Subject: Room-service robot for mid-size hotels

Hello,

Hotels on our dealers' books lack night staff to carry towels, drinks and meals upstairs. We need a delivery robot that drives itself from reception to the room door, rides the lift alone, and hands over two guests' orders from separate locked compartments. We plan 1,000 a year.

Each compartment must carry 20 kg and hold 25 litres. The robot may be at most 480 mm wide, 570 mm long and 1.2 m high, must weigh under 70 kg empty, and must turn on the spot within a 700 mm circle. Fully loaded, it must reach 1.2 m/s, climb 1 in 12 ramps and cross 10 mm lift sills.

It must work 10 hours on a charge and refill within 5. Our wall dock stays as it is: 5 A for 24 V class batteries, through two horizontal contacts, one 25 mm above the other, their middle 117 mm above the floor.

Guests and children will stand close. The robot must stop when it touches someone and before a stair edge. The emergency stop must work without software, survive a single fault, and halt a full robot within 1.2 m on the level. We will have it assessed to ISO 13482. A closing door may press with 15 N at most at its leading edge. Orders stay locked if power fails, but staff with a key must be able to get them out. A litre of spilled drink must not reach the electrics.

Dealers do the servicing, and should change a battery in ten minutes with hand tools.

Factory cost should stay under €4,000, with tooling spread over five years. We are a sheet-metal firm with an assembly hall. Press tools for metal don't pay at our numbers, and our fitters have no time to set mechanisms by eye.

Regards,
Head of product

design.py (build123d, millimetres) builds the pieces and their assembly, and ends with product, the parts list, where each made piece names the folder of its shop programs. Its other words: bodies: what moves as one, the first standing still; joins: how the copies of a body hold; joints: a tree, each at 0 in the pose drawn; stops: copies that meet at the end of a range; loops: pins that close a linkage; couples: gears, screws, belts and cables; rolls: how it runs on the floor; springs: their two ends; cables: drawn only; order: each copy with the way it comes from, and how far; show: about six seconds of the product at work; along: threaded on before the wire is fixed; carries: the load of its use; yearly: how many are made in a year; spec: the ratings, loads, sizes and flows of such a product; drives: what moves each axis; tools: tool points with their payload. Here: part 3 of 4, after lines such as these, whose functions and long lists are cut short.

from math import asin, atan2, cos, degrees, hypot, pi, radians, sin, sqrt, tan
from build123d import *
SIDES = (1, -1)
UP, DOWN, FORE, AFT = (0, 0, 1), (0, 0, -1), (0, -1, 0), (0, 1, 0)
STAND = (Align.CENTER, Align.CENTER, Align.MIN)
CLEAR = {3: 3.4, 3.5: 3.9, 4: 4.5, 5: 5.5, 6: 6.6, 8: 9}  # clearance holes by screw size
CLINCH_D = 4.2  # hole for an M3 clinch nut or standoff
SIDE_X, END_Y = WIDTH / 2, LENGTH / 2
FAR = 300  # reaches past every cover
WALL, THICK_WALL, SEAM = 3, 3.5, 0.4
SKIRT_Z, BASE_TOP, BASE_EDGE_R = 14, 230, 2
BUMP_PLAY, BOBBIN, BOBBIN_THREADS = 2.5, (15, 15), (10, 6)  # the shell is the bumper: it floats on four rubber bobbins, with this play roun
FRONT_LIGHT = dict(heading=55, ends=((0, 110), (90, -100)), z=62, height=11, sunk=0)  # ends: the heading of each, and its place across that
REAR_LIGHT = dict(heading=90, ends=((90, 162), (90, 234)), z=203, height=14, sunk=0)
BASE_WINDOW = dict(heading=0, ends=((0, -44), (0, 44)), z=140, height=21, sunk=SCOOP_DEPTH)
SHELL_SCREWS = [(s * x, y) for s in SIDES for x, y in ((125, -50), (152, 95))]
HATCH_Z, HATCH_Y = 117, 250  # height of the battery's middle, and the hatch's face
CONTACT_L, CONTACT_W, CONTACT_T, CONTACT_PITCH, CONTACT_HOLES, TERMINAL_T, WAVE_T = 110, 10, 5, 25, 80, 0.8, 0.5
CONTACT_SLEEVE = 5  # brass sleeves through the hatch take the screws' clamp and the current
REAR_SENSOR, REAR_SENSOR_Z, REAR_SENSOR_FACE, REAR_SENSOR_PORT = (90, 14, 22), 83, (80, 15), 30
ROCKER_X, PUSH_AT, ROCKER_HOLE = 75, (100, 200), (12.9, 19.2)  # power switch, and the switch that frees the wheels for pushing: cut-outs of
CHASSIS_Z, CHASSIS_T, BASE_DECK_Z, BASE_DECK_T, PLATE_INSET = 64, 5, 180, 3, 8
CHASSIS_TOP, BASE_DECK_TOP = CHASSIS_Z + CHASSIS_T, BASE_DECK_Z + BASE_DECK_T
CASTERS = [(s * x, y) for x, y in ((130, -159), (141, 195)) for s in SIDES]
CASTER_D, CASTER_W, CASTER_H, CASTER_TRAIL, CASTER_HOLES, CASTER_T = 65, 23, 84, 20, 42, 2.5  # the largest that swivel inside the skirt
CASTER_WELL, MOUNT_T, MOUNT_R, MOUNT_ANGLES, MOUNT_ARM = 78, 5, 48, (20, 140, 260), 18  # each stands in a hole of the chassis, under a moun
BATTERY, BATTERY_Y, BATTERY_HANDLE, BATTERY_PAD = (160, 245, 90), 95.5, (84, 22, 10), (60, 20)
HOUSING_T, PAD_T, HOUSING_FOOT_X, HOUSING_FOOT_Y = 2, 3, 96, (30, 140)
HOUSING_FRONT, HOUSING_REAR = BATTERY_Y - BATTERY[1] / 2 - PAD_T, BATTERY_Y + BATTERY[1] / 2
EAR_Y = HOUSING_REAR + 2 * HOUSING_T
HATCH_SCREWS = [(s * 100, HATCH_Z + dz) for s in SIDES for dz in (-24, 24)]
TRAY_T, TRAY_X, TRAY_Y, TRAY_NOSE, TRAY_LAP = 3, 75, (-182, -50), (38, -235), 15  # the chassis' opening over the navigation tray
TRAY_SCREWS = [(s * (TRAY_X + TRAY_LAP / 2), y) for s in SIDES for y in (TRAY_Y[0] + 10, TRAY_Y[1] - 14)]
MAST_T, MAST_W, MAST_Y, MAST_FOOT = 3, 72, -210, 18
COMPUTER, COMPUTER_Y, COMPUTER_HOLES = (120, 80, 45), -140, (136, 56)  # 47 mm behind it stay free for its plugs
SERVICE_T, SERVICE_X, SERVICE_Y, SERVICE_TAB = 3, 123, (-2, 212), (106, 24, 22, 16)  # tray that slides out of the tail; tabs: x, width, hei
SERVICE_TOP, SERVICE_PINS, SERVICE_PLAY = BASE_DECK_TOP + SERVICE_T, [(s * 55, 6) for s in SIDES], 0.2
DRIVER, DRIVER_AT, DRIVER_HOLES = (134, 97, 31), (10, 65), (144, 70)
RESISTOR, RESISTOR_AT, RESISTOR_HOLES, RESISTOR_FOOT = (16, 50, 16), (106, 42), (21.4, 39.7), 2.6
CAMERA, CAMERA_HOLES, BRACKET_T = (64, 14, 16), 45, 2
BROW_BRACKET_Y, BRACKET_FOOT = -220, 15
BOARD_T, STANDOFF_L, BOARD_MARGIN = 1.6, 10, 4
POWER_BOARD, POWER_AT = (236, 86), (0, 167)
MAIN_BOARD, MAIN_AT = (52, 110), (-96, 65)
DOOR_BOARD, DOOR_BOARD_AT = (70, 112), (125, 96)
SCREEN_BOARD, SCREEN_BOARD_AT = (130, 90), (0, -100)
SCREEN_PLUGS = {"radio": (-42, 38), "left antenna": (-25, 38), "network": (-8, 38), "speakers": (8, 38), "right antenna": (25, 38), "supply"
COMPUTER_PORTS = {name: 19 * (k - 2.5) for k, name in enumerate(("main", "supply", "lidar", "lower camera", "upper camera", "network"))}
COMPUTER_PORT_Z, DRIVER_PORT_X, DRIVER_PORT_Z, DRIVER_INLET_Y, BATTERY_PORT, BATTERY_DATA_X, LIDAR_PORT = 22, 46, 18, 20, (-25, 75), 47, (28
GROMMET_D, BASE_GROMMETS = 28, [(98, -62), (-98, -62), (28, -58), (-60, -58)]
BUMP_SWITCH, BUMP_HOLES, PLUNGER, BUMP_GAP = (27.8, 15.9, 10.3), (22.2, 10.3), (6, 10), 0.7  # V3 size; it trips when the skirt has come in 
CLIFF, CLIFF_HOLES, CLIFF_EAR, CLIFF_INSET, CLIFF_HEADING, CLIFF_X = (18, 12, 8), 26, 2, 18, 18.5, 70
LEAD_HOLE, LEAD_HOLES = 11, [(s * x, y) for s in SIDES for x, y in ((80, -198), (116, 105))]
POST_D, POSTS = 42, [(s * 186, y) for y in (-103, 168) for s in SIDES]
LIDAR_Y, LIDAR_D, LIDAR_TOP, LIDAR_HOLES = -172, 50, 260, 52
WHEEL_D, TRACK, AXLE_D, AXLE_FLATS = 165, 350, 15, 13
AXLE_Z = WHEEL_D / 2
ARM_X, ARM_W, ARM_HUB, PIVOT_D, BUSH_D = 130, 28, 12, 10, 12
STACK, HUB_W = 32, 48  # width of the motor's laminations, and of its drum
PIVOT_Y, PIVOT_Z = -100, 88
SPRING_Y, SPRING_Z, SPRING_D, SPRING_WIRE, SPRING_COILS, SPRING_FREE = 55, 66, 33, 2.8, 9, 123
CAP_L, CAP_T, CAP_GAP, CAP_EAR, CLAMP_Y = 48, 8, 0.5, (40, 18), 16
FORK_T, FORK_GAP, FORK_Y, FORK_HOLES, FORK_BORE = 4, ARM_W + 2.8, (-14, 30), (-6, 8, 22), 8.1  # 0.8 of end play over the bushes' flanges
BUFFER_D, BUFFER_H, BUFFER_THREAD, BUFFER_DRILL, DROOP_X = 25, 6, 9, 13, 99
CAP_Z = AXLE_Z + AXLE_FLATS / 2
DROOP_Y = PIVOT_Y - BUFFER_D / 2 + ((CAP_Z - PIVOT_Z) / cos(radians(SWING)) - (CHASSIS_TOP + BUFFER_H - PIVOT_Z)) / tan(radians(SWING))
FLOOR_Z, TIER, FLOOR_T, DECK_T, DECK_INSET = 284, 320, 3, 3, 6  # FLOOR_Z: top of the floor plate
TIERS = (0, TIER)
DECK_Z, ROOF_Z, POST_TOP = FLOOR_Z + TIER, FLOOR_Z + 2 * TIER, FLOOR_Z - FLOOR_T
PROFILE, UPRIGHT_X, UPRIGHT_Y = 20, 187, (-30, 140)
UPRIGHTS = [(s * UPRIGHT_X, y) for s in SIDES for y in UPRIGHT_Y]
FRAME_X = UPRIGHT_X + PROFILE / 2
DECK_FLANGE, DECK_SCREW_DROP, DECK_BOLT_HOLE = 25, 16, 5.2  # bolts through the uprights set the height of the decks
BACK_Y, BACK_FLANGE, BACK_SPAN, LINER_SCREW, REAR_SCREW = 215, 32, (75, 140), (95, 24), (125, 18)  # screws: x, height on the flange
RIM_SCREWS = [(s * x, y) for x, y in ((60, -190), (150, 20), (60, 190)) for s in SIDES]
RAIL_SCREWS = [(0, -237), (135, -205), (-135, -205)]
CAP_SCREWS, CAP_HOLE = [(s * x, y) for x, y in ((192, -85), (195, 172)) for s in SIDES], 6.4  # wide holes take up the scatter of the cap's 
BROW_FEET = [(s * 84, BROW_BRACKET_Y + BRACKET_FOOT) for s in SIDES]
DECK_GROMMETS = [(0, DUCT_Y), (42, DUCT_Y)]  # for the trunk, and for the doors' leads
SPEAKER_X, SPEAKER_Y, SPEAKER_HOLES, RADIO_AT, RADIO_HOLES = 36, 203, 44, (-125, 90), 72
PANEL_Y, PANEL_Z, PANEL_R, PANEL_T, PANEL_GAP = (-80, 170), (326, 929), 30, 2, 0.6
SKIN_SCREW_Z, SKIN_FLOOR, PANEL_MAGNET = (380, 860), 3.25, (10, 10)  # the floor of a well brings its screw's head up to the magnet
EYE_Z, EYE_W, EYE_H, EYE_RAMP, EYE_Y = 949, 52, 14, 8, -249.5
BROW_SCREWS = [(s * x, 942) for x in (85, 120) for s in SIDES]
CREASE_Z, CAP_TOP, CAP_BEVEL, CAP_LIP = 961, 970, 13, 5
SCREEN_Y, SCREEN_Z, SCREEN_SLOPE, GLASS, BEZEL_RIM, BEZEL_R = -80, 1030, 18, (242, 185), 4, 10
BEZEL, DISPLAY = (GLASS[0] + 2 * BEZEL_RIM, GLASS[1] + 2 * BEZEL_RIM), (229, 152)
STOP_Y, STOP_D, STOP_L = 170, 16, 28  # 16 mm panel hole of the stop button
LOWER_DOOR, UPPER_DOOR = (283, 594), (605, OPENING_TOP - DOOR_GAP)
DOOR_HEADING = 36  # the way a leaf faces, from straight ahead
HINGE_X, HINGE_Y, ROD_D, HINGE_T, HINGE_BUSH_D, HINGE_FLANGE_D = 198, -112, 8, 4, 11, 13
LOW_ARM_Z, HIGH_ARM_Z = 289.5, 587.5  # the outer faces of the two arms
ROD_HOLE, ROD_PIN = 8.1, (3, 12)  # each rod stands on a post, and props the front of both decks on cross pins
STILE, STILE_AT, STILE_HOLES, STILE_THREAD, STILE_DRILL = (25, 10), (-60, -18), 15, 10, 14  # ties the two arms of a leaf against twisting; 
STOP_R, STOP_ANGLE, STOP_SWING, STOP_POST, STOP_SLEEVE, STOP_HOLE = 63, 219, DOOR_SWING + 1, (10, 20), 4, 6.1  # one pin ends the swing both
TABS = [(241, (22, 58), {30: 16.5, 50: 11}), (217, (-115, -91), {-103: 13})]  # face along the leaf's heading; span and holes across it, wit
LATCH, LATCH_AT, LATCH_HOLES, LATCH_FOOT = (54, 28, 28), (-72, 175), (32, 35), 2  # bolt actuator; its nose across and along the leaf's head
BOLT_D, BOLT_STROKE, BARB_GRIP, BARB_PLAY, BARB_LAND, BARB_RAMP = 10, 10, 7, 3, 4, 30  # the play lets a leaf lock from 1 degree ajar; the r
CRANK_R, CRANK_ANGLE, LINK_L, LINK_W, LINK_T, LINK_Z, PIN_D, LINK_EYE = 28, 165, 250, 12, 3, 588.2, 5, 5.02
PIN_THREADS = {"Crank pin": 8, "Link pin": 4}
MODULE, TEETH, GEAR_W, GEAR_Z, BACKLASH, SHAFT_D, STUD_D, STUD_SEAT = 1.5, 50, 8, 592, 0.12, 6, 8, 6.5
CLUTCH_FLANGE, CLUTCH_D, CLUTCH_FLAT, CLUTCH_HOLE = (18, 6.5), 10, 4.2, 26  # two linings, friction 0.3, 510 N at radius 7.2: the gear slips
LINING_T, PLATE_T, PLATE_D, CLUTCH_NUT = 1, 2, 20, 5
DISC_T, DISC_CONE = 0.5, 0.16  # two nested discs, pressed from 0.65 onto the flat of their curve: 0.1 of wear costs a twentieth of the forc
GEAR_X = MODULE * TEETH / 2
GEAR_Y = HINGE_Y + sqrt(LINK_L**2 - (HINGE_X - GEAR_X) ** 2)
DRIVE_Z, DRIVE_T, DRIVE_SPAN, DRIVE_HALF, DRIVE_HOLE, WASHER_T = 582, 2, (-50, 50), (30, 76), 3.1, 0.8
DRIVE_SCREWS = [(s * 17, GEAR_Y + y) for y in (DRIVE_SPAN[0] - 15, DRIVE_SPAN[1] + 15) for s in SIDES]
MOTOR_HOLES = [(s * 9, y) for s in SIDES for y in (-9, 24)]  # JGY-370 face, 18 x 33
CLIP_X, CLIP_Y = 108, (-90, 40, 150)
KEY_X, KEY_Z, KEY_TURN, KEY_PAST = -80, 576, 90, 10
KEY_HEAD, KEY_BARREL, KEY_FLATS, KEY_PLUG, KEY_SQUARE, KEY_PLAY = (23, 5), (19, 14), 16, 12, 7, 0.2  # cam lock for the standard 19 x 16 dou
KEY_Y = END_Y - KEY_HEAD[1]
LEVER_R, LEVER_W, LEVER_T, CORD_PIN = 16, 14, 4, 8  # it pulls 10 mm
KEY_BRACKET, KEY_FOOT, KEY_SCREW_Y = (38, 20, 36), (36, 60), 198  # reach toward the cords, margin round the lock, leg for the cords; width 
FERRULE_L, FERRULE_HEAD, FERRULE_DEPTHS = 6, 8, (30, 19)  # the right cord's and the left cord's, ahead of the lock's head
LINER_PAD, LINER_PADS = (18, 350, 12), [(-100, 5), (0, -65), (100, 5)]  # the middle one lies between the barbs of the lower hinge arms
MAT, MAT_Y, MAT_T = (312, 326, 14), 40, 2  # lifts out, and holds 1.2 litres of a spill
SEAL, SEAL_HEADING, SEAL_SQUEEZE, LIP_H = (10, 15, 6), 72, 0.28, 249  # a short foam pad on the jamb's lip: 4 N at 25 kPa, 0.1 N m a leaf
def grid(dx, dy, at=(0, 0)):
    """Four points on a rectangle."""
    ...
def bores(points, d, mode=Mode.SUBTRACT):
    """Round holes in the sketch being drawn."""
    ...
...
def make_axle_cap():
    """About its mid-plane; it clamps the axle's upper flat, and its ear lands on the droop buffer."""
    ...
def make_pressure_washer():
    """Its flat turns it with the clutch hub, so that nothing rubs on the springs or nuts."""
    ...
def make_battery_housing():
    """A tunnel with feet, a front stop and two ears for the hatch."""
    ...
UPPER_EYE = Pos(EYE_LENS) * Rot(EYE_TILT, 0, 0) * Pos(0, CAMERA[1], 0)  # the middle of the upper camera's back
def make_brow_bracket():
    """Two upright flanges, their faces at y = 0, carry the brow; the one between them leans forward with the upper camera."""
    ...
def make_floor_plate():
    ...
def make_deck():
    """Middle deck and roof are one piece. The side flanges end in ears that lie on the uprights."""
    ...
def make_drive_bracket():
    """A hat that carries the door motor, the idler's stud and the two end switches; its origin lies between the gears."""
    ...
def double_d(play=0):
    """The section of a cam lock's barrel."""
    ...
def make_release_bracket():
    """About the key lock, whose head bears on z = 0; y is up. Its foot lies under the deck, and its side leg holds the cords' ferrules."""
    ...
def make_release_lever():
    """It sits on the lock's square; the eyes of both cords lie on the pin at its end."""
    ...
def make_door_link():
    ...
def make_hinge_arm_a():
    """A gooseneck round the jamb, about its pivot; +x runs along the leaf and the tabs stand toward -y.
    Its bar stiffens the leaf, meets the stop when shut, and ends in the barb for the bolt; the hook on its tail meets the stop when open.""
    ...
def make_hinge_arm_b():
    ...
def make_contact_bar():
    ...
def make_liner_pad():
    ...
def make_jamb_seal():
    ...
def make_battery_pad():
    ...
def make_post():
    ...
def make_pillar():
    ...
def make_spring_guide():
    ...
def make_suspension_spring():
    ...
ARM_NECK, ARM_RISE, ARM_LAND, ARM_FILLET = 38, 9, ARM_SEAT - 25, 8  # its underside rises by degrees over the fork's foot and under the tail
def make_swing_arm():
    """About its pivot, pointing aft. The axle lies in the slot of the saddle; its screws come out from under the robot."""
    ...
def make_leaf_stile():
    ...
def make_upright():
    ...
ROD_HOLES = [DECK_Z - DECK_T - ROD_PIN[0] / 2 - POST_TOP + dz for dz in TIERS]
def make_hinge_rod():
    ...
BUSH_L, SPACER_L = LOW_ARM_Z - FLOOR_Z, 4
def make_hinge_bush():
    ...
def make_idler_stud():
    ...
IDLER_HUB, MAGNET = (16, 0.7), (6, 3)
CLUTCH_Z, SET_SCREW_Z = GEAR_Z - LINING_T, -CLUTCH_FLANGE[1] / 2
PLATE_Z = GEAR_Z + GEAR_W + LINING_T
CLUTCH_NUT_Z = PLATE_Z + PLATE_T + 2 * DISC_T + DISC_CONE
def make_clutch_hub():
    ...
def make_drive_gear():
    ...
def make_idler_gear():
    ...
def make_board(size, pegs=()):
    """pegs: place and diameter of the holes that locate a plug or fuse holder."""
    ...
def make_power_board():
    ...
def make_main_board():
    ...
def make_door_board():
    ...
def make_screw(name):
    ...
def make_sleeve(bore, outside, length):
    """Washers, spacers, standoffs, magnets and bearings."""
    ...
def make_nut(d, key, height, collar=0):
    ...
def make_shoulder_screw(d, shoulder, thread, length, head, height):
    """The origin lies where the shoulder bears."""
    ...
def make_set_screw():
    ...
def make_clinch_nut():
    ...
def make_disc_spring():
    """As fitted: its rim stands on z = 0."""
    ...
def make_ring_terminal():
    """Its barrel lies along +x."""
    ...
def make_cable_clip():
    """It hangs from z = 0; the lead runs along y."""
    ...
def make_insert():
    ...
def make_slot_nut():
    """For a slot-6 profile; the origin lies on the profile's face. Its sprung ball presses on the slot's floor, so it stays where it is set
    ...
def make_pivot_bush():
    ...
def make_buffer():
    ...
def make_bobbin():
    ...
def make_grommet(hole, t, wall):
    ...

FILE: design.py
def make_bump_switch():
    """It lies on its side on z = 0; the plunger points along +y."""
    (_, depth, height), (d, length) = BUMP_SWITCH, PLUNGER
    with BuildPart() as part:
        with BuildSketch():
            RectangleRounded(*BUMP_SWITCH[:2], 2.8)
            bores(grid(*BUMP_HOLES)[::3], 3.1)
        extrude(amount=height)
        add([peg((0, depth / 2, height / 2), AFT, d + 2, length / 2), peg((0, depth / 2, height / 2), AFT, d, length)])
        fillet(part.edges().sort_by(Axis.Y)[-1], 2)
        socket((0, -depth / 2, height / 2), FORE, 8, 6, 3)
    return part.part


def make_cliff_sensor():
    """Its back lies on z = 0, and its sender and receiver look along +z."""
    _, depth, height = CLIFF
    with BuildPart() as part:
        with BuildSketch():
            RectangleRounded(CLIFF_HOLES + 7, depth, 3)
            bores([(s * CLIFF_HOLES / 2, 0) for s in SIDES], CLEAR[3])
        extrude(amount=CLIFF_EAR)
        Box(*CLIFF, align=STAND)
        add([peg((s * 4, 0, height), DOWN, 5, 1) for s in SIDES], mode=Mode.SUBTRACT)
        socket((0, -depth / 2, height / 2), FORE, 8, 6, 3)
    return part.part


AXLE_END = TRACK / 2 - ARM_X + ARM_W / 2 + 3


def make_hub_stator():
    """Wound stator on the fixed axle, which points to -z and carries the cable."""
    w = STACK / 2
    with BuildPart() as part:
        add(turned([(0, 22), (0, -13), (4, -13), (4, -AXLE_END), (AXLE_D / 2, -AXLE_END), (AXLE_D / 2, -12), (16, -12), (16, -3), (36, -3), (36, -w), (52, -w), (52, w), (36, w), (36, 3), (16, 3), (16, 12), (AXLE_D / 2, 12), (AXLE_D / 2, 22)]))
        add([block((s * AXLE_FLATS / 2, s * 10), (-10, 10), (-AXLE_END, ARM_X + ARM_W / 2 - TRACK / 2)) for s in SIDES], mode=Mode.SUBTRACT)
    return part.part


def make_hub_rotor():
    """Magnet drum with its two end shields."""
    w, drum = STACK / 2 + 2, HUB_W / 2
    room = [(16.05, 22.5), (16.05, 13), (20, 13), (24, drum - 3), (50, drum - 3), (52.6, w)]
    return turned([(0, 25), (0, 22.5), *room, *[(r, -z) for r, z in room[::-1]], (8, -22.5), (8, -25), (22, -25), (26, -drum), (63, -drum), (63, drum), (26, drum), (22, 25)])


def make_hub_bearing():
    return make_sleeve(AXLE_D, 32, 9)


def make_hub_tyre():
    with BuildPart() as part:
        add(turned([(63, -23), (AXLE_Z, -23), (AXLE_Z, 23), (63, 23)]))
        fillet(part.edges().filter_by(GeomType.CIRCLE).filter_by(lambda e: e.radius > 70), 9)
    return part.part


def make_caster_plate():
    with BuildPart() as part:
        with BuildSketch():
            RectangleRounded(CASTER_HOLES + 14, CASTER_HOLES + 14, 5)
            bores(grid(CASTER_HOLES, CASTER_HOLES), CLEAR[5])
        extrude(amount=-CASTER_T)
        add(turned([(0, -CASTER_T), (18, -CASTER_T), (18, -7), (5, -7), (5, -11.1), (8, -11.1), (8, -13), (0, -13)]))  # ball race and king pin
    return part.part


def make_caster_fork():
    drop, half = CASTER_D / 2 - CASTER_H, CASTER_W / 2 + CASTER_T
    with BuildPart() as part:
        with BuildSketch(Plane.YZ):
            Polygon((-11, -11), (CASTER_TRAIL - 6, drop - 6), (CASTER_TRAIL + 7, drop - 6), (CASTER_TRAIL + 7, drop + 8), (11, -11), align=None)
        extrude(amount=half, both=True)
        Box(CASTER_W, 2 * CASTER_H, 2 * CASTER_H, mode=Mode.SUBTRACT)
        add(turned([(5.05, -7), (18, -7), (18, -11), (5.05, -11)]))
        add(peg((-half - 1, CASTER_TRAIL, drop), (1, 0, 0), 6, 2 * half + 2))
    return part.part


def make_caster_wheel():
    with BuildPart() as part:
        Cylinder(CASTER_D / 2, CASTER_W - 0.4)
        fillet(part.edges().filter_by(GeomType.CIRCLE), 4)
        Hole(3.05)
    return part.part


def socket(at, way, width, height, depth=6):
    """A keyed socket that stands out of a unit's case, on the part being built."""
    with Locations(Plane(at, x_dir=AFT if way[0] else (1, 0, 0), z_dir=way)):
        Box(width, height, depth, align=STAND)
        with Locations((0, 0, 1)):
            Box(width - 2, height - 2, depth, align=STAND, mode=Mode.SUBTRACT)
        with Locations((width / 2 - 1.5, height / 2 - 1.5, 0)):
            Box(1, 1, depth, align=STAND)


def make_battery():
    """Power and data sockets and a pull handle on its rear face."""
    y, (width, reach, height) = BATTERY[1] / 2, BATTERY_HANDLE
    with BuildPart() as part:
        Box(*BATTERY, align=STAND)
        fillet(part.edges(), 4)
        with BuildSketch(Plane.XY.offset(HATCH_Z - CHASSIS_TOP - height / 2)):
            with Locations((0, y)):
                RectangleRounded(width, 2 * reach, 8)
            window((0, y), width - 6, 2 * reach - 6, 5)
        extrude(amount=height)
        socket((BATTERY_PORT[0], y, BATTERY_PORT[1]), AFT, 18, 10, 3)
        socket((BATTERY_DATA_X, y, BATTERY_PORT[1]), AFT, 10, 7, 3)
    return part.part


def make_brake_resistor():
    with BuildPart() as part:
        with BuildSketch():
            Rectangle(RESISTOR_HOLES[0] + 8, RESISTOR[1])
            bores(grid(*RESISTOR_HOLES)[::3], CLEAR[3])
        extrude(amount=RESISTOR_FOOT)
        Box(RESISTOR[0] - 1, *RESISTOR[1:], align=STAND)
        add(peg((0, -RESISTOR[1] / 2 - 8, RESISTOR[2] / 2), AFT, 3, RESISTOR[1] + 16))  # solder tags
    return part.part


def make_rear_sensor():
    """It looks toward +y through the hatch: an ultrasonic head at each end, two receivers for the dock's beacon between them."""
    (width, depth, height), (face_w, face_h) = REAR_SENSOR, REAR_SENSOR_FACE
    with BuildPart() as part:
        add([block((-width / 2, width / 2), (-depth, 0), (-height / 2, height / 2)), block((-face_w / 2, face_w / 2), (0, WALL), (-face_h / 2, face_h / 2))])
        add([peg((x, WALL, 0), FORE, d, 1) for x, d in ((-30, 12), (-8, 6), (8, 6), (30, 12))], mode=Mode.SUBTRACT)
        socket((REAR_SENSOR_PORT, -4, height / 2), UP, 10, 6, 3)
    return part.part


def case(size, holes, screw):
    """An electronics case with a foot plate and cooling grooves."""
    with BuildPart() as part:
        with BuildSketch():
            RectangleRounded(holes[0] + 10, size[1], 3)
            bores(grid(*holes), CLEAR[screw])
        extrude(amount=2)
        Box(*size, align=STAND)
        with Locations((0, 0, size[2])):
            with GridLocations(10, 0, 12, 1):
                Box(5, size[1], 8, mode=Mode.SUBTRACT)
    return part.part


def make_computer():
    with BuildPart() as part:
        add(case(COMPUTER, COMPUTER_HOLES, 3))
        for x in COMPUTER_PORTS.values():
            socket((x, COMPUTER[1] / 2, COMPUTER_PORT_Z), AFT, 16, 13, 3)
    return part.part


def make_wheel_driver():
    with BuildPart() as part:
        add(case(DRIVER, DRIVER_HOLES, 3))
        for s in SIDES:
            socket((s * DRIVER_PORT_X, -DRIVER[1] / 2, DRIVER_PORT_Z), FORE, 16, 12)
        socket((0, -DRIVER[1] / 2, DRIVER_PORT_Z), FORE, 14, 8)
        socket((DRIVER[0] / 2, DRIVER_INLET_Y, DRIVER_PORT_Z), (1, 0, 0), 18, 12, 3)
        socket((DRIVER[0] / 2, -DRIVER_INLET_Y, DRIVER_PORT_Z), (1, 0, 0), 10, 7, 3)  # quick-stop inputs
    return part.part


def make_lidar():
    top, neck = LIDAR_TOP - BASE_DECK_TOP, BASE_TOP - BASE_DECK_TOP - THICK_WALL - 2 * BUMP_PLAY
    with BuildPart() as part:
        with BuildSketch():
            RectangleRounded(LIDAR_HOLES + 10, LIDAR_HOLES + 10, 5)
            bores(grid(LIDAR_HOLES, LIDAR_HOLES), CLEAR[3])
        extrude(amount=3)
        Cylinder(29, neck, align=STAND)
        Cylinder(LIDAR_D / 2, top, align=STAND)
        fillet(part.edges().sort_by(Axis.Z)[-1], 3)
        socket((0, *LIDAR_PORT), AFT, 12, 9)
    return part.part


def make_depth_camera():
    """It looks toward -y; the origin is the middle of its back."""
    width, depth, height = CAMERA
    with BuildPart() as part:
        with BuildSketch(Plane.XZ):
            RectangleRounded(width, height, 6)
        extrude(amount=depth)
        add([peg((x, -depth, 0), AFT, d, 1) for x, d in ((-18, 8), (0, 6), (18, 8))], mode=Mode.SUBTRACT)
        add([peg((s * CAMERA_HOLES / 2, 0, 0), FORE, 3, 6) for s in SIDES], mode=Mode.SUBTRACT)
        socket((0, 0, 0), AFT, 12, 7, 4)
    return part.part


def make_led_strip(light):
    """A flexible strip that lies behind its lens."""
    with BuildPart() as part:
        with Locations((0, 0, -light["z"])):
            add(lens_layer(light, THICK_WALL + 0.1, THICK_WALL + 2.1, -1))
    return part.part


def make_touchscreen():
    with BuildPart() as part:
        with BuildSketch():
            RectangleRounded(*GLASS, 6)
        extrude(amount=-2)
        with Locations((0, 0, -7)):
            Box(*DISPLAY, 5, align=STAND)
        socket((0, 30, -7), DOWN, 24, 8, 4)
    return part.part


def make_screen_computer():
    with BuildPart() as part:
        add(make_board(SCREEN_BOARD))
        add([block((-22, 22), (-24, 20), (BOARD_T, 12)), block((30, 56), (-20, 12), (BOARD_T, 5)), block((-56, -32), (-18, 10), (BOARD_T, 4))])
        for x, y in SCREEN_PLUGS.values():
            socket((x, y, BOARD_T), UP, 12, 7)
    return part.part


def make_lift_radio():
    with BuildPart() as part:
        with BuildSketch():
            RectangleRounded(40, RADIO_HOLES + 10, 4)
            bores([(0, s * RADIO_HOLES / 2) for s in SIDES], CLEAR[3])
        extrude(amount=2)
        Box(40, 60, 18, align=STAND)
        socket((20, 0, 10), (1, 0, 0), 12, 8)
    return part.part


def make_speaker():
    with BuildPart() as part:
        with BuildSketch():
            with Locations((0, -6)):
                Rectangle(60, 32)
            bores([(s * SPEAKER_HOLES / 2, -16) for s in SIDES], CLEAR[3])
        extrude(amount=2)
        Box(60, 20, 28, align=STAND)
        with BuildSketch(Plane.XZ.offset(-10)):
            with Locations((0, 15)):
                SlotOverall(44, 20)
        extrude(amount=2, mode=Mode.SUBTRACT)
        socket((0, -10, 16), FORE, 8, 6, 4)
    return part.part


def make_antenna():
    with BuildPart() as part:
        Box(18, 70, 1, align=STAND)
    return part.part


def make_stop_button():
    with BuildPart() as part:
        add(turned([(0, -STOP_L), (7, -STOP_L), (7, -14), (STOP_D / 2, -14), (STOP_D / 2, 0), (11, 0), (11, 4), (6, 4), (6, 8), (15, 10), (15, 14), (11, 17), (0, 18)]))
    return part.part


def make_rocker_switch():
    with BuildPart() as part:
        add(block((-10.5, 10.5), (-7.5, 7.5), (0, 2)))
        with BuildSketch(Plane.XZ):  # body, with a snap wing at each end
            half = [(9.5, 0), (9.5, -2.5), (7.7, -2.5), (7.7, -9.8), (8.7, -9.8), (9.2, -WALL), (10.1, -WALL), (9.4, -11)]
            Polygon(*half, *[(-x, z) for x, z in half[::-1]], align=None)
        extrude(amount=6.35, both=True)
        with BuildSketch(Plane.XZ):
            Polygon((-8.3, 2), (8.3, 2), (8.3, 5), (0, 3.2), (-8.3, 3), align=None)
        extrude(amount=5, both=True)
        add([block((x - 0.4, x + 0.4), (-2.4, 2.4), (-17, -11)) for x in (-3.5, 3.5)])
    return part.part


def make_door_motor():
    """Worm gearbox, motor and encoder; the origin is where the shaft leaves the mounting face."""
    with BuildPart() as part:
        add(block((-16, 16), (-15, 31), (-22, 0)))
        fillet(part.edges().filter_by(Axis.Z), 3)
        add([peg((0, 31, -13), AFT, 24.4, 31), peg((0, 62, -13), AFT, 22, 10)])
        add(peg((0, 0, 0), DOWN, SHAFT_D + 0.05, 18), mode=Mode.SUBTRACT)
        add([peg((x, y, 0), DOWN, 3, 6) for x, y in MOTOR_HOLES], mode=Mode.SUBTRACT)
        socket((0, 72, -13), AFT, 14, 7, 4)
    return part.part


def make_motor_shaft():
    with BuildPart() as part:
        add(peg((0, 0, -17.95), UP, SHAFT_D - 0.02, 34))
        add(block((SHAFT_D / 2 - 0.5, SHAFT_D), (-SHAFT_D, SHAFT_D), (3, 20)), mode=Mode.SUBTRACT)
    return part.part


BOLT_DROP = DECK_Z - DECK_T - HIGH_ARM_Z + HINGE_T / 2  # from the deck to the middle of the upper arm


def make_latch_case():
    """It hangs from z = 0; the origin lies over the middle of its nose, and the case runs along +x. Beside the bolt, a sensor faces the barb of the shut leaf."""
    length, width, height = LATCH
    with BuildPart() as part:
        with BuildSketch():
            with Locations((length / 2, 0)):
                RectangleRounded(length, LATCH_HOLES[1] + 7, 2)
            bores(LATCH_FEET, CLEAR[3])
        extrude(amount=-LATCH_FOOT)
        add(block((0, length), (-width / 2, width / 2), (-height, 0)))
        add([peg((0, s * (BOLT_D / 2 + BARB_PLAY + 2.5), -BOLT_DROP), (-1, 0, 0), 5, 1) for s in SIDES])  # a seat for either hand
        add(peg((0, 0, -BOLT_DROP), (1, 0, 0), BOLT_D + 0.1, 3 * BOLT_STROKE), mode=Mode.SUBTRACT)
    return part.part


def make_latch_bolt():
    with BuildPart() as part:
        add(peg((-BOLT_STROKE, 0, -BOLT_DROP), (1, 0, 0), BOLT_D, 3 * BOLT_STROKE))
        chamfer(part.edges().sort_by(Axis.X)[0], 1)
    return part.part


def make_cord_ferrule():
    """The threaded end of a Bowden cord's sheath."""
    return turned([(0.8, -FERRULE_L), (2.5, -FERRULE_L), (2.5, 0), (4, 0), (4, FERRULE_HEAD), (1.55, FERRULE_HEAD), (1.55, 2), (0.8, 2)])


def make_key_lock():
    """The barrel of a cam lock, along +z; its head bears on z = 0."""
    with BuildPart() as part:
        add(peg((0, 0, 0), DOWN, *KEY_HEAD))
        chamfer(part.edges().sort_by(Axis.Z)[0], 1)
        extrude(double_d(), KEY_BARREL[1] - 0.1)
        add([peg((0, 0, -KEY_HEAD[1]), UP, KEY_PLUG + 2.1, 2), peg((0, 0, -KEY_HEAD[1]), UP, KEY_PLUG + 0.1, FAR)], mode=Mode.SUBTRACT)
    return part.part


def make_key_plug():
    """The lock's turning part: keyway, and a tapped square for the lever."""
    face, end = -KEY_HEAD[1], KEY_BARREL[1]
    with BuildPart() as part:
        add([peg((0, 0, face), UP, KEY_PLUG + 2, 2), peg((0, 0, face), UP, KEY_PLUG, end - face)])
        with Locations(Pos(0, 0, end) * Rot(0, 0, KEY_PAST - KEY_TURN)):
            Box(KEY_SQUARE, KEY_SQUARE, LEVER_T - 0.3, align=STAND)
        add([block((-1, 1), (-4, 4), (face, 6)), peg((0, 0, end + LEVER_T), DOWN, 4, 9)], mode=Mode.SUBTRACT)
    return part.part


def make_spring_pin():
    d, length = ROD_PIN
    with BuildPart() as part:
        Cylinder(d / 2, length)
        chamfer(part.edges().filter_by(GeomType.CIRCLE), 0.3)
        Hole(d / 2 - 0.6)
    return part.part


def make_hall_switch():
    with BuildPart() as part:
        add(peg((0, 0, 0), DOWN, 5, 18))
    return part.part


# ---------------------------------------------------------------- assembly

# Every machine screw and set screw without a lock nut or a spring washer has a nylon locking patch.
SCREWS = {
    "Caster screw": "ISO7380 M5x8", "Mount screw": "ISO7380 M5x25", "Fork screw": "ISO7380 M5x10", "Axle screw": "ISO4762 M6x55", "Guide screw": "ISO7380 M6x12",
    "Housing screw": "ISO7380 M5x8", "Tray screw": "ISO7380 M5x8", "Mast screw": "ISO7380 M3x6", "Unit screw": "ISO7380 M3x5", "Service screw": "ISO7380 M3x6",
    "Camera screw": "ISO7380 M3x6", "Pillar bolt": "ISO4762 M8x130", "Lidar screw": "ISO7380 M3x6", "Board screw": "ISO7380 M3x6",
    "Cover screw": "ISO7380 M3x6", "Hatch screw": "ISO7380 M3x8", "Contact screw": "ISO7380 M3x8", "Skin screw": "ISO7380 M3x8",
    "Post screw": "ISO7380 M8x16", "Upright screw": "ISO4762 M5x16", "Rim screw": "TAPPING 3.5x13", "Slot screw": "ISO7380 M5x8", "Deck bolt": "ISO7380 M5x30",
    "Rail screw": "ISO7380 M3x6", "Drive screw": "ISO7380 M3x5", "Motor screw": "ISO7380 M3x6", "Liner screw": "ISO7380 M3x6",
    "Stop screw": "ISO4762 M6x16", "Latch screw": "ISO7380 M3x5", "Leaf screw": "TAPPING 3.5x13", "Stile screw": "ISO7380 M4x12",
    "Brow screw": "TAPPING 3.5x9.5", "Cap screw": "ISO7380 M5x10", "Head screw": "ISO7380 M3x5",
    "Shell screw": "ISO7380 M4x8", "Bumper screw": "ISO7380 M3x14", "Cliff screw": "ISO7380 M3x6", "Release screw": "ISO7380 M3x5", "Lever screw": "ISO7380 M4x8",
}


def seat(at, way=UP):
    """The place of a fastener whose head points that way."""
    return Plane(at, z_dir=way).location


def seats(points, z, way=UP):
    return [seat((x, y, z), way) for x, y in points]


def flank_seats(points, x, outward=1):
    """Fasteners on both flanks of the frame, by (side, y, z)."""
    return [seat((s * x, y, z), (s * outward, 0, 0)) for s, y, z in points]


def at_side(s, x, y, z):
    """The same piece on the right, or turned round on the left."""
    return Pos(s * x, y, z) * Rot(0, 0, 90 - 90 * s)


FLIP = Rot(0, 180, 0)
LEAVES = [(dz, s) for dz in TIERS for s in SIDES]
BASE_BOARD_Z, ROOF_BOARD_Z = BASE_DECK_TOP + STANDOFF_L, ROOF_Z - DECK_T + STANDOFF_L
SLOTS = [(s, y, z) for z in SKIN_SCREW_Z for s in SIDES for y in UPRIGHT_Y]
DECK_BOLTS = [(s, y, DECK_Z - DECK_SCREW_DROP + dz) for dz, s in LEAVES for y in UPRIGHT_Y]
KEYS = [Plane((KEY_X, KEY_Y, KEY_Z + dz), x_dir=(1, 0, 0), z_dir=FORE).location for dz in TIERS]
LEVERS = [key * Pos(0, 0, KEY_BARREL[1]) * Rot(0, 0, KEY_PAST - KEY_TURN) for key in KEYS]
FERRULES = [Vector(KEY_X - KEY_BRACKET[0], KEY_Y - depth, KEY_Z + dz) for dz in TIERS for depth in FERRULE_DEPTHS]
LOOM_CLIPS = [(s * CLIFF_X, y) for s in SIDES for y in (200, 135)]
EYES = [(Pos(0, MAST_Y, BASE_WINDOW["z"]), MAST_T), (UPPER_EYE, BRACKET_T)]
SLIDING_SCREWS = [at for at in REAR_SCREWS if not DECK_Z < at[2] < ROOF_Z]
LINK_ANGLE = degrees(atan2(GEAR_Y - HINGE_Y, GEAR_X - HINGE_X))
ANTENNAS = [(s * 172, 125) for s in SIDES]
UNDER_DECK, HATCH_BACK, LINER_FLOOR = DECK_Z - DECK_T, HATCH_Y - WALL, FLOOR_Z + LINER_PAD[2] + WALL
LATCHES = [Plane((s * LATCH_NOSE.X, LATCH_NOSE.Y, UNDER_DECK + dz), x_dir=facing(s * DOOR_HEADING).x_dir * s, z_dir=UP) for dz, s in LEAVES]
CONTACT_SEATS = [(x, HATCH_BACK - TERMINAL_T * (x < 0), z) for x, z in grid(CONTACT_HOLES, CONTACT_PITCH, (0, HATCH_Z))]

if __name__ == "__main__":
    screw = {name: make_screw(standard) for name, standard in SCREWS.items()}
    pillar, post, upright, deck, liner, rod = make_pillar(), make_post(), make_upright(), make_deck(), make_liner(), make_hinge_rod()
    caster_plate, caster_fork, caster_wheel, mount = make_caster_plate(), make_caster_fork(), make_caster_wheel(), make_caster_mount()
    mount_spacer, service_pin = make_sleeve(5.3, 10, CASTER_H - CHASSIS_TOP), make_shoulder_screw(PIN_D, SERVICE_T + SERVICE_PLAY, 4, 4, 9, 3)
    fork, swing_arm, axle_cap, guide, spring = make_pivot_fork(), make_swing_arm(), make_axle_cap(), make_spring_guide(), make_suspension_spring()
    stator, rotor, tyre, bearing = make_hub_stator(), make_hub_rotor(), make_hub_tyre(), make_hub_bearing()
    pivot_bush, buffer, pivot_bolt, pivot_nut = make_pivot_bush(), make_buffer(), make_shoulder_screw(PIVOT_D, 40, 8, 13, 16, 7), make_nut(8, 13, 6.8, 2.4)
    front_lens, rear_lens, front_strip, rear_strip = make_front_lens(), make_rear_lens(), make_led_strip(FRONT_LIGHT), make_led_strip(REAR_LIGHT)
    battery_pad, liner_pad, contact, grommet, camera = make_battery_pad(), make_liner_pad(), make_contact_bar(), make_grommet(GROMMET_D, BASE_DECK_T, 3), make_depth_camera()
    standoff, slot_nut, insert, deck_washer, deck_nut = make_sleeve(3, CLINCH_D, STANDOFF_L), make_slot_nut(), make_insert(), make_sleeve(5.3, 10, 1), make_nut(5, 8, 4.7, 1.5)
    bracket, motor, shaft, gear, idler, stud = make_drive_bracket(), make_door_motor(), make_motor_shaft(), make_drive_gear(), make_idler_gear(), make_idler_stud()
    link, set_screw, magnet, seal = make_door_link(), make_set_screw(), make_sleeve(0, *MAGNET), make_jamb_seal()
    crank_pin, link_pin = (make_shoulder_screw(PIN_D, 4, 4, length, 8, 3) for length in PIN_THREADS.values())
    hall, hall_nut, lock_nut = make_hall_switch(), make_nut(5, 8, 2.5), make_nut(6, 10, 5.2, 1.8)
    clutch_hub, lining, plate, disc, clutch_nut = make_clutch_hub(), make_sleeve(10.2, CLUTCH_FLANGE[0], LINING_T), make_pressure_washer(), make_disc_spring(), make_nut(CLUTCH_D, 16, CLUTCH_NUT)
    arm_a, arm_b, bush, spacer = make_hinge_arm_a(), make_hinge_arm_b(), make_hinge_bush(), make_sleeve(ROD_D + 0.2, HINGE_FLANGE_D, SPACER_L)

    stop_post, stop_sleeve, latch_case, bolt, clip = make_sleeve(6, *STOP_POST), make_sleeve(6.2, STOP_POST[0], STOP_SLEEVE), make_latch_case(), make_latch_bolt(), make_cable_clip()
    clinch_nut, terminal, wave, contact_sleeve = make_clinch_nut(), make_ring_terminal(), make_sleeve(3.2, 7, WAVE_T), make_sleeve(3.2, CONTACT_SLEEVE, WALL)
    bobbin, bump_switch, cliff_sensor, lead_grommet, rocker = make_bobbin(), make_bump_switch(), make_cliff_sensor(), make_grommet(LEAD_HOLE, CHASSIS_T, 1.5), make_rocker_switch()
    key_bracket, key_lock, key_plug, key_nut, lever = make_release_bracket(), make_key_lock(), make_key_plug(), make_nut(KEY_BARREL[0], 22, 3), make_release_lever()
    lever_washer, cord_pin = make_sleeve(4.3, 12, 1), make_shoulder_screw(PIN_D, CORD_PIN, 4, LEVER_T, 8, 3)
    stile, rod_pin, ferrule, mat, skin_washer, panel_magnet = make_leaf_stile(), make_spring_pin(), make_cord_ferrule(), make_drip_mat(), make_sleeve(3.2, 9, WASHER_T), make_sleeve(0, *PANEL_MAGNET)
    lower_leaf, lower_trim, panel, speaker, antenna = make_lower_leaf(), make_lower_trim(), make_side_panel(), make_speaker(), make_antenna()
    hubs = [at_side(s, TRACK / 2, 0, AXLE_Z) * Rot(0, 90, 0) for s in SIDES]
    lower_leaves = [Pos(0, 0, LOWER_DOOR[0]), Pos(0, 0, LOWER_DOOR[1]) * FLIP]
    hinge = lambda s, z: Pos(s * HINGE_X, HINGE_Y, z) * Rot(0, 0, s * DOOR_HEADING)
    stile_ends = [hinge(s, z + dz) * seat((s * x, y, 0), way) for dz, s in LEAVES for z, way in ((LOW_ARM_Z, DOWN), (HIGH_ARM_Z, UP)) for x, y in STILE_SCREWS]
    tab_screws = [(facing(s * DOOR_HEADING), (s * u, z + dz, face - HINGE_T)) for dz, s in LEAVES for z in TAB_Z for face, _, holes in TABS for u in holes]

    assembly = Compound(children=[
        Pos(0, 0, CHASSIS_Z) * make_chassis_plate(),  # Chassis plate-1
        *[place * mount_spacer for place in seats(MOUNT_SCREWS, CHASSIS_TOP)],  # Mount spacer
        *[place * mount for place in MOUNTS],  # Caster mount
        *[place * screw["Mount screw"] for place in seats(MOUNT_SCREWS, CASTER_H + MOUNT_T)],  # Mount screw
        *[Pos(x, y, CASTER_H) * caster_plate for x, y in CASTERS],  # Caster plate
        *[Pos(x, y, CASTER_H) * caster_fork for x, y in CASTERS],  # Caster fork
        *[Pos(x, y + CASTER_TRAIL, CASTER_D / 2) * Rot(0, 90, 0) * caster_wheel for x, y in CASTERS],  # Caster wheel
        *[place * screw["Caster screw"] for place in seats(CASTER_SCREWS, CASTER_H - CASTER_T, DOWN)],  # Caster screw
        *[Pos(s * ARM_X, PIVOT_Y, CHASSIS_TOP) * fork for s in SIDES],  # Pivot fork
        *[place * screw["Fork screw"] for place in seats(FORK_SCREWS, CHASSIS_Z, DOWN)],  # Fork screw
        *[Pos(s * ARM_X, PIVOT_Y, PIVOT_Z) * swing_arm for s in SIDES],  # Swing arm
        *[seat((s * ARM_X + k * ARM_W / 2, PIVOT_Y, PIVOT_Z), (k, 0, 0)) * pivot_bush for s in SIDES for k in SIDES],  # Pivot bush
        *[seat((s * ARM_X - FORK_GAP / 2, PIVOT_Y, PIVOT_Z), (1, 0, 0)) * pivot_bolt for s in SIDES],  # Pivot bolt
        *[seat((s * ARM_X - FORK_GAP / 2 - FORK_T, PIVOT_Y, PIVOT_Z), (-1, 0, 0)) * pivot_nut for s in SIDES],  # Pivot nut
        *[Pos(s * x, y, z) * buffer for x, y, z in ((DROOP_X, DROOP_Y, CHASSIS_TOP), (ARM_X, SPRING_Y, SPRING_Z)) for s in SIDES],  # Buffer
        *[place * stator for place in hubs],  # Hub stator
        *[place * Pos(0, 0, z) * bearing for place in hubs for z in (13, -22)],  # Hub bearing
        *[place * rotor for place in hubs],  # Hub rotor
        *[place * tyre for place in hubs],  # Hub tyre
        *[Pos(s * ARM_X, 0, CAP_Z + CAP_T / 2) * turn * axle_cap for s, turn in zip(SIDES, (Rot(), FLIP))],  # Axle cap
        *[place * screw["Axle screw"] for place in seats(grid(2 * ARM_X, 2 * CLAMP_Y), PIVOT_Z + ARM_LAND, DOWN)],  # Axle screw
        *[Pos(s * ARM_X, SPRING_Y, SPRING_Z) * spring for s in SIDES],  # Suspension spring
        *[Pos(s * ARM_X, SPRING_Y, BASE_DECK_Z) * FLIP * guide for s in SIDES],  # Spring guide
        *[Pos(s * ARM_X, SPRING_Y, BASE_DECK_TOP) * screw["Guide screw"] for s in SIDES],  # Guide screw
        *[place.location * bump_switch for place in BUMP_SWITCHES],  # Bumper switch
        *[place * screw["Bumper screw"] for place in seats(BUMP_SCREWS, CHASSIS_Z - BUMP_SWITCH[2], DOWN)],  # Bumper screw
        *[place.location * cliff_sensor for place in CLIFFS],  # Cliff sensor
        *[place * screw["Cliff screw"] for place in seats(CLIFF_SCREWS, CHASSIS_Z - CLIFF_EAR, DOWN)],  # Cliff screw
        *[Pos(x, y, CHASSIS_Z) * lead_grommet for x, y in LEAD_HOLES],  # Lead grommet
        Pos(0, 0, CHASSIS_TOP) * make_battery_housing(),  # Battery housing-1
        *[place * screw["Housing screw"] for place in seats(HOUSING_SCREWS, CHASSIS_TOP + HOUSING_T)],  # Housing screw
        *[seat((x, EAR_Y - HOUSING_T, z), FORE) * clinch_nut for x, z in HATCH_SCREWS],  # Clinch nut
        Pos(0, BATTERY_Y, CHASSIS_TOP + BATTERY[2] - 0.5) * battery_pad,  # Battery pad-1
        Pos(0, HOUSING_FRONT, CHASSIS_TOP + 65) * Rot(-90, 0, 0) * battery_pad,  # Battery pad-2
        Pos(0, BATTERY_Y, CHASSIS_TOP) * make_battery(),  # Battery-1
        Pos(0, 0, CHASSIS_Z) * make_navigation_tray(),  # Navigation tray-1
        *[place * screw["Tray screw"] for place in seats(TRAY_SCREWS, CHASSIS_Z - TRAY_T, DOWN)],  # Tray screw
        Pos(0, COMPUTER_Y, CHASSIS_Z) * make_computer(),  # Navigation computer-1
        Pos(0, 0, CHASSIS_Z) * make_sensor_mast(),  # Sensor mast-1
        *[place * screw["Mast screw"] for place in seats(MAST_SCREWS, CHASSIS_Z + MAST_T)],  # Mast screw
        *[place * camera for place, _ in EYES],  # Depth camera
        *[place * seat((s * CAMERA_HOLES / 2, t, 0), AFT) * screw["Camera screw"] for place, t in EYES for s in SIDES],  # Camera screw
        *[place * screw["Unit screw"] for place in seats(COMPUTER_SCREWS, CHASSIS_Z + 2) + seats(DRIVER_SCREWS, SERVICE_TOP + 2) + seats(RESISTOR_SCREWS, SERVICE_TOP + RESISTOR_FOOT) + seats(BROW_FEET, ROOF_Z + BRACKET_T)],  # Unit screw
        *[Pos(x, y, CHASSIS_TOP) * pillar for x, y in POSTS],  # Pillar
        Pos(0, 0, BASE_DECK_Z) * make_base_deck(),  # Base deck-1
        *[place * service_pin for place in seats(SERVICE_PINS, BASE_DECK_TOP)],  # Service pin
        Pos(0, 0, BASE_DECK_TOP) * make_service_tray(),  # Service tray-1
        *[seat((x, y + SERVICE_T, z), AFT) * screw["Service screw"] for x, y, z in SERVICE_SCREWS],  # Service screw
        *[Pos(x, y, BASE_DECK_Z) * grommet for x, y in BASE_GROMMETS],  # Grommet
        *[Pos(x, y, UNDER_DECK + dz) * grommet for dz in TIERS for x, y in DECK_GROMMETS],  # Grommet
        *[place * standoff for place in seats(BASE_STANDOFFS, BASE_DECK_TOP) + seats(ROOF_STANDOFFS, ROOF_Z - DECK_T)],  # Standoff
        Pos(*POWER_AT, BASE_BOARD_Z) * make_power_board(),  # Power board-1
        Pos(*MAIN_AT, BASE_BOARD_Z) * make_main_board(),  # Main board-1
        *[place * screw["Board screw"] for place in seats(BASE_STANDOFFS, BASE_BOARD_Z + BOARD_T) + seats(ROOF_STANDOFFS, ROOF_BOARD_Z + BOARD_T)],  # Board screw
        Pos(*DRIVER_AT, SERVICE_TOP) * make_wheel_driver(),  # Wheel driver-1
        Pos(*RESISTOR_AT, SERVICE_TOP) * make_brake_resistor(),  # Brake resistor-1
        Pos(0, LIDAR_Y, BASE_DECK_TOP) * make_lidar(),  # Lidar-1
        *[place * screw["Lidar screw"] for place in seats(LIDAR_SCREWS, BASE_DECK_TOP + 3)],  # Lidar screw
        *[Pos(x, y, BASE_DECK_TOP) * post for x, y in POSTS],  # Post
        *[place * screw["Pillar bolt"] for place in seats(POSTS, CHASSIS_Z, DOWN)],  # Pillar bolt
        Pos(0, 0, 0) * make_base_shell(),  # Base shell-1
        Pos(0, 0, 0) * make_base_trim(),  # Base trim-1
        Pos(0, 0, BASE_WINDOW["z"]) * make_base_window(),  # Base window-1
        *[Pos(0, 0, FRONT_LIGHT["z"]) * turn * front_lens for turn in (Rot(), FLIP)],  # Front lens
        *[Pos(0, 0, REAR_LIGHT["z"]) * turn * rear_lens for turn in (Rot(), FLIP)],  # Rear lens
        *[Pos(0, 0, FRONT_LIGHT["z"]) * turn * front_strip for turn in (Rot(), FLIP)],  # Front LED strip
        *[Pos(0, 0, REAR_LIGHT["z"]) * turn * rear_strip for turn in (Rot(), FLIP)],  # Rear LED strip
        *[place * bobbin for place in seats(SHELL_SCREWS, BASE_DECK_TOP)],  # Shell bobbin
        *[place * screw["Shell screw"] for place in seats(SHELL_SCREWS, SHELL_SEAT + WALL)],  # Shell screw
        Pos(0, 0, HATCH_Z) * make_battery_hatch(),  # Battery hatch-1
        *[seat((x, EAR_Y + WALL, z), AFT) * screw["Hatch screw"] for x, z in HATCH_SCREWS],  # Hatch screw
        Pos(0, HATCH_BACK, REAR_SENSOR_Z) * make_rear_sensor(),  # Rear sensor-1
        *[Pos(0, HATCH_Y, HATCH_Z + s * CONTACT_PITCH / 2) * Rot(-90, 0, 0) * contact for s in SIDES],  # Contact bar
        *[seat((x, HATCH_BACK, z), AFT) * contact_sleeve for x, _, z in CONTACT_SEATS],  # Contact sleeve
        *[Plane((x, HATCH_BACK, z), x_dir=(-1, 0, 0), z_dir=FORE).location * terminal for x, _, z in CONTACT_SEATS if x < 0],  # Ring terminal
        *[seat(at, FORE) * wave for at in CONTACT_SEATS],  # Contact washer
        *[seat((x, y - WAVE_T, z), FORE) * screw["Contact screw"] for x, y, z in CONTACT_SEATS],  # Contact screw
        Plane((ROCKER_X, HATCH_Y, HATCH_Z), x_dir=UP, z_dir=AFT).location * rocker,  # Power switch-1
        Plane((PUSH_AT[0], HATCH_Y, PUSH_AT[1]), x_dir=UP, z_dir=AFT).location * rocker,  # Push switch-1
        Pos(0, 0, FLOOR_Z) * make_floor_plate(),  # Floor plate-1
        *[place * screw["Post screw"] for place in seats(POSTS, FLOOR_Z)],  # Post screw
        *[Pos(x, y, FLOOR_Z) * upright for x, y in UPRIGHTS],  # Upright
        *[place * screw["Upright screw"] for place in seats(UPRIGHTS, POST_TOP, DOWN)],  # Upright screw
        Pos(0, 0, 0) * make_bottom_rim(),  # Bottom rim-1
        *[place * screw["Rim screw"] for place in seats(RIM_SCREWS, FLOOR_Z)],  # Rim screw
        *[Plane((s * FRAME_X, y, z), x_dir=AFT, z_dir=(s, 0, 0)).location * slot_nut for s, y, z in SLOTS],  # Slot nut
        *[place * screw["Slot screw"] for place in flank_seats(SLOTS, FRAME_X + SKIN_FLOOR)],  # Slot screw
        *[Pos(0, 0, DECK_Z + dz) * deck for dz in TIERS],  # Deck
        *[place * screw["Deck bolt"] for place in flank_seats(DECK_BOLTS, FRAME_X + DECK_T)],  # Deck bolt
        *[place * deck_washer for place in flank_seats(DECK_BOLTS, FRAME_X - PROFILE, -1)],  # Deck washer
        *[place * deck_nut for place in flank_seats(DECK_BOLTS, FRAME_X - PROFILE - 1, -1)],  # Deck nut
        *[place * stop_sleeve for z in (FLOOR_Z, DECK_Z, ROOF_Z) for place in seats(STOPS, z)],  # Stop sleeve
        *[place * screw["Stop screw"] for z in (FLOOR_Z, DECK_Z, ROOF_Z) for place in seats(STOPS, z + STOP_SLEEVE)],  # Stop screw
        *[place * lock_nut for place in seats(STOPS, POST_TOP, DOWN)],  # Stop nut
        *[place * stop_post for dz in TIERS for place in seats(STOPS, UNDER_DECK + dz, DOWN)],  # Stop post
        *[place.location * latch_case for place in LATCHES],  # Latch case
        *[place.location * bolt for place in LATCHES],  # Latch bolt
        *[place * screw["Latch screw"] for dz in TIERS for place in seats(LATCH_SCREWS, UNDER_DECK - LATCH_FOOT + dz, DOWN)],  # Latch screw
        *[Pos(s * CLIP_X, y, UNDER_DECK + dz) * clip for dz, s in LEAVES for y in CLIP_Y],  # Cable clip
        *[Pos(x, y, CHASSIS_Z) * clip for x, y in LOOM_CLIPS],  # Cable clip
        *[place * key_bracket for place in KEYS],  # Release bracket
        *[place * screw["Release screw"] for dz in TIERS for place in seats(KEY_SCREWS, UNDER_DECK - BRACKET_T + dz, DOWN)],  # Release screw
        *[place * key_lock for place in KEYS],  # Key lock
        *[place * key_plug for place in KEYS],  # Key plug
        *[place * Pos(0, 0, BRACKET_T) * key_nut for place in KEYS],  # Key lock nut
        *[place * lever for place in LEVERS],  # Release lever
        *[place * Pos(0, 0, LEVER_T) * lever_washer for place in LEVERS],  # Lever washer
        *[place * Pos(0, 0, LEVER_T + 1) * screw["Lever screw"] for place in LEVERS],  # Lever screw
        *[place * Pos(LEVER_R, 0, LEVER_T) * cord_pin for place in LEVERS],  # Cord pin
        *[seat(at, (-1, 0, 0)) * ferrule for at in FERRULES],  # Cord ferrule
        *[seat(at + (BRACKET_T, 0, 0), (1, 0, 0)) * hall_nut for at in FERRULES],  # Release nut
        Pos(0, 0, 0) * make_middle_rail(),  # Middle rail-1
        *[place * screw["Rail screw"] for place in seats(RAIL_SCREWS, UNDER_DECK - WALL, DOWN)],  # Rail screw
        *[Pos(0, GEAR_Y, DRIVE_Z + dz) * bracket for dz in TIERS],  # Drive bracket
        *[place * screw["Drive screw"] for dz in TIERS for place in seats(DRIVE_SCREWS, UNDER_DECK - DRIVE_T + dz, DOWN)],  # Drive screw
        *[Pos(GEAR_X, GEAR_Y, DRIVE_Z + dz) * motor for dz in TIERS],  # Door motor
        *[Pos(GEAR_X, GEAR_Y, DRIVE_Z + dz) * shaft for dz in TIERS],  # Motor shaft
        *[Pos(GEAR_X + x, GEAR_Y + y, DRIVE_Z + DRIVE_T + dz) * screw["Motor screw"] for dz in TIERS for x, y in MOTOR_HOLES],  # Motor screw
        *[Pos(GEAR_X, GEAR_Y, GEAR_Z + dz) * gear for dz in TIERS],  # Drive gear
        *[Pos(GEAR_X, GEAR_Y, CLUTCH_Z + dz) * clutch_hub for dz in TIERS],  # Clutch hub
        *[Pos(GEAR_X, GEAR_Y, z + dz) * lining for dz in TIERS for z in (CLUTCH_Z, GEAR_Z + GEAR_W)],  # Friction washer
        *[Pos(GEAR_X, GEAR_Y, PLATE_Z + dz) * plate for dz in TIERS],  # Pressure washer
        *[Pos(GEAR_X, GEAR_Y, PLATE_Z + PLATE_T + k * DISC_T + dz) * disc for dz in TIERS for k in (0, 1)],  # Disc spring
        *[Pos(GEAR_X, GEAR_Y, CLUTCH_NUT_Z + k * CLUTCH_NUT + dz) * clutch_nut for dz in TIERS for k in (0, 1)],  # Clutch nut
        *[seat((GEAR_X + SHAFT_D / 2 + 5.5, GEAR_Y, CLUTCH_Z + SET_SCREW_Z + dz), (1, 0, 0)) * set_screw for dz in TIERS],  # Set screw
        *[Pos(-GEAR_X, GEAR_Y, DRIVE_Z + DRIVE_T + dz) * stud for dz in TIERS],  # Idler stud
        *[seat((-GEAR_X, GEAR_Y, DRIVE_Z + dz), DOWN) * lock_nut for dz in TIERS],  # Stud nut
        *[Pos(-GEAR_X, GEAR_Y, GEAR_Z + dz) * Rot(0, 0, 180 / TEETH) * idler for dz in TIERS],  # Idler gear
        *[Pos(HALL_SWITCHES[0][0], GEAR_Y + HALL_SWITCHES[0][1], GEAR_Z + dz) * magnet for dz in TIERS],  # Magnet
        *[Pos(x, GEAR_Y + y, GEAR_Z - 2 + dz) * hall for dz in TIERS for x, y in HALL_SWITCHES],  # End switch
        *[seat((x, GEAR_Y + y, DRIVE_Z + dz), DOWN) * hall_nut for dz in TIERS for x, y in HALL_SWITCHES],  # Switch nut
        *[Pos((a + c) / 2, (b + d) / 2, LINK_Z + dz) * Rot(0, 0, s * LINK_ANGLE) * link for dz in TIERS for s, (a, b), (c, d) in zip(SIDES, LINK_PINS, CRANK_PINS)],  # Door link
        *[place * crank_pin for dz in TIERS for place in seats(CRANK_PINS, GEAR_Z + dz, DOWN)],  # Crank pin
        *[place * link_pin for dz in TIERS for place in seats(LINK_PINS, HIGH_ARM_Z + dz)],  # Link pin
        *[Pos(x, y, FLOOR_Z + dz) * liner_pad for dz in TIERS for x, y in LINER_PADS],  # Liner pad
        *[Pos(0, 0, FLOOR_Z + LINER_PAD[2] + dz) * liner for dz in TIERS],  # Liner
        *[Pos(s * SEAL_SEAT.X, SEAL_SEAT.Y, FLOOR_Z + LINER_PAD[2] + LIP_H - SEAL[1] / 2 - 2 + dz) * facing(s * SEAL_HEADING).location * seal for dz, s in LEAVES],  # Jamb seal
        *[seat((s * LINER_SCREW[0], BACK_Y - WALL, FLOOR_Z + LINER_SCREW[1] + dz), FORE) * screw["Liner screw"] for dz, s in LEAVES],  # Liner screw
        *[Pos(0, MAT_Y, LINER_FLOOR + dz) * mat for dz in TIERS],  # Drip mat
        *[place * lower_leaf for place in lower_leaves],  # Lower leaf
        *[place * lower_trim for place in lower_leaves],  # Lower trim
        Pos(0, 0, UPPER_DOOR[0]) * make_upper_right_leaf(),  # Upper right leaf-1
        Pos(0, 0, UPPER_DOOR[0]) * make_upper_left_leaf(),  # Upper left leaf-1
        Pos(0, 0, UPPER_DOOR[0]) * make_upper_right_trim(),  # Upper right trim-1
        Pos(0, 0, UPPER_DOOR[0]) * make_upper_left_trim(),  # Upper left trim-1
        *[(hinge(s, LOW_ARM_Z + dz) if s > 0 else hinge(s, HIGH_ARM_Z + dz) * FLIP) * arm_a for dz, s in LEAVES],  # Hinge arm A

        *[(hinge(s, LOW_ARM_Z + dz) if s < 0 else hinge(s, HIGH_ARM_Z + dz) * FLIP) * arm_b for dz, s in LEAVES],  # Hinge arm B
        *[place * bush for dz, s in LEAVES for place in (hinge(s, LOW_ARM_Z + dz), hinge(s, HIGH_ARM_Z + dz) * FLIP)],  # Hinge bush
        *[hinge(s, HIGH_ARM_Z + BUSH_L + dz) * spacer for dz, s in LEAVES],  # Hinge spacer
        *[seat(leaf.from_local_coords(at), -leaf.z_dir) * screw["Leaf screw"] for leaf, at in tab_screws],  # Leaf screw
        *[hinge(s, LOW_ARM_Z + HINGE_T + dz) * Pos(s * STILE_AT[0], STILE_AT[1]) * stile for dz, s in LEAVES],  # Leaf stile
        *[place * screw["Stile screw"] for place in stile_ends],  # Stile screw
        *[Pos(x, y, POST_TOP) * rod for x, y in RODS],  # Hinge rod
        *[seat((x, y, POST_TOP + z), (1, 0, 0)) * rod_pin for x, y in RODS for z in ROD_HOLES],  # Rod pin
        Pos(*DOOR_BOARD_AT, ROOF_BOARD_Z) * make_door_board(),  # Door board-1
        Pos(*SCREEN_BOARD_AT, ROOF_BOARD_Z) * make_screen_computer(),  # Screen computer-1
        *[Pos(s * SPEAKER_X, SPEAKER_Y, ROOF_Z) * speaker for s in SIDES],  # Speaker
        Pos(*RADIO_AT, ROOF_Z) * make_lift_radio(),  # Lift radio-1
        *[place * screw["Head screw"] for place in seats(HEAD_SCREWS, ROOF_Z + 2)],  # Head screw
        Pos(0, BROW_BRACKET_Y, ROOF_Z) * make_brow_bracket(),  # Brow bracket-1
        Pos(0, 0, 0) * make_brow(),  # Brow-1
        Pos(0, EYE_Y, EYE_Z) * Rot(-90, 0, 0) * make_brow_window(),  # Brow window-1
        *[seat((x, BROW_BRACKET_Y + BRACKET_T, z), AFT) * screw["Brow screw"] for x, z in BROW_SCREWS],  # Brow screw
        Pos(0, 0, 0) * make_top_cap(),  # Top cap-1
        *[place * insert for place in seats(CAP_SCREWS, ROOF_Z, DOWN)],  # Insert
        *[place * screw["Cap screw"] for place in seats(CAP_SCREWS, ROOF_Z - DECK_T, DOWN)],  # Cap screw
        SCREEN.location * make_screen_bezel(),  # Screen bezel-1
        SCREEN.location * make_touchscreen(),  # Touchscreen-1
        Pos(0, STOP_Y, CAP_TOP) * make_stop_button(),  # Stop button-1
        seat((0, STOP_Y, CAP_TOP - WALL), DOWN) * make_nut(STOP_D, 19, 3),  # Stop button nut-1
        *[place * antenna for place in seats(ANTENNAS, CAP_TOP - WALL - 1)],  # Antenna
        Pos(0, 0, 0) * make_right_skin(),  # Right skin-1
        Pos(0, 0, 0) * make_left_skin(),  # Left skin-1
        *[Plane((s * (SIDE_X - PANEL_T), sum(PANEL_Y) / 2, sum(PANEL_Z) / 2), x_dir=AFT, z_dir=(s, 0, 0)).location * panel for s in SIDES],  # Side panel
        *[seat((s * (SIDE_X - PANEL_T), y, z), (-s, 0, 0)) * panel_magnet for s in SIDES for z in SKIN_SCREW_Z for y in UPRIGHT_Y],  # Panel magnet
        Pos(0, 0, 0) * make_rear_skin(),  # Rear skin-1
        *[seat((x, y + WALL, z), AFT) * screw["Cover screw"] for x, y, z in REAR_SCREWS if DECK_Z < z < ROOF_Z],  # Cover screw
        *[seat((x, y + WALL, z), AFT) * skin_washer for x, y, z in SLIDING_SCREWS],  # Skin washer
        *[seat((x, y + WALL + WASHER_T, z), AFT) * screw["Skin screw"] for x, y, z in SLIDING_SCREWS],  # Skin screw
    ])


# ---------------------------------------------------------------- product

WHITE, SILVER, BLACK, BLUE, ZINC = "white plastic", "#b4b6ba paint", "black plastic", "#1482ff plastic", "zinc steel"
STEEL, ALLOY, ACETAL = "mild steel S235", "aluminium 6061-T6", "acetal (POM)"
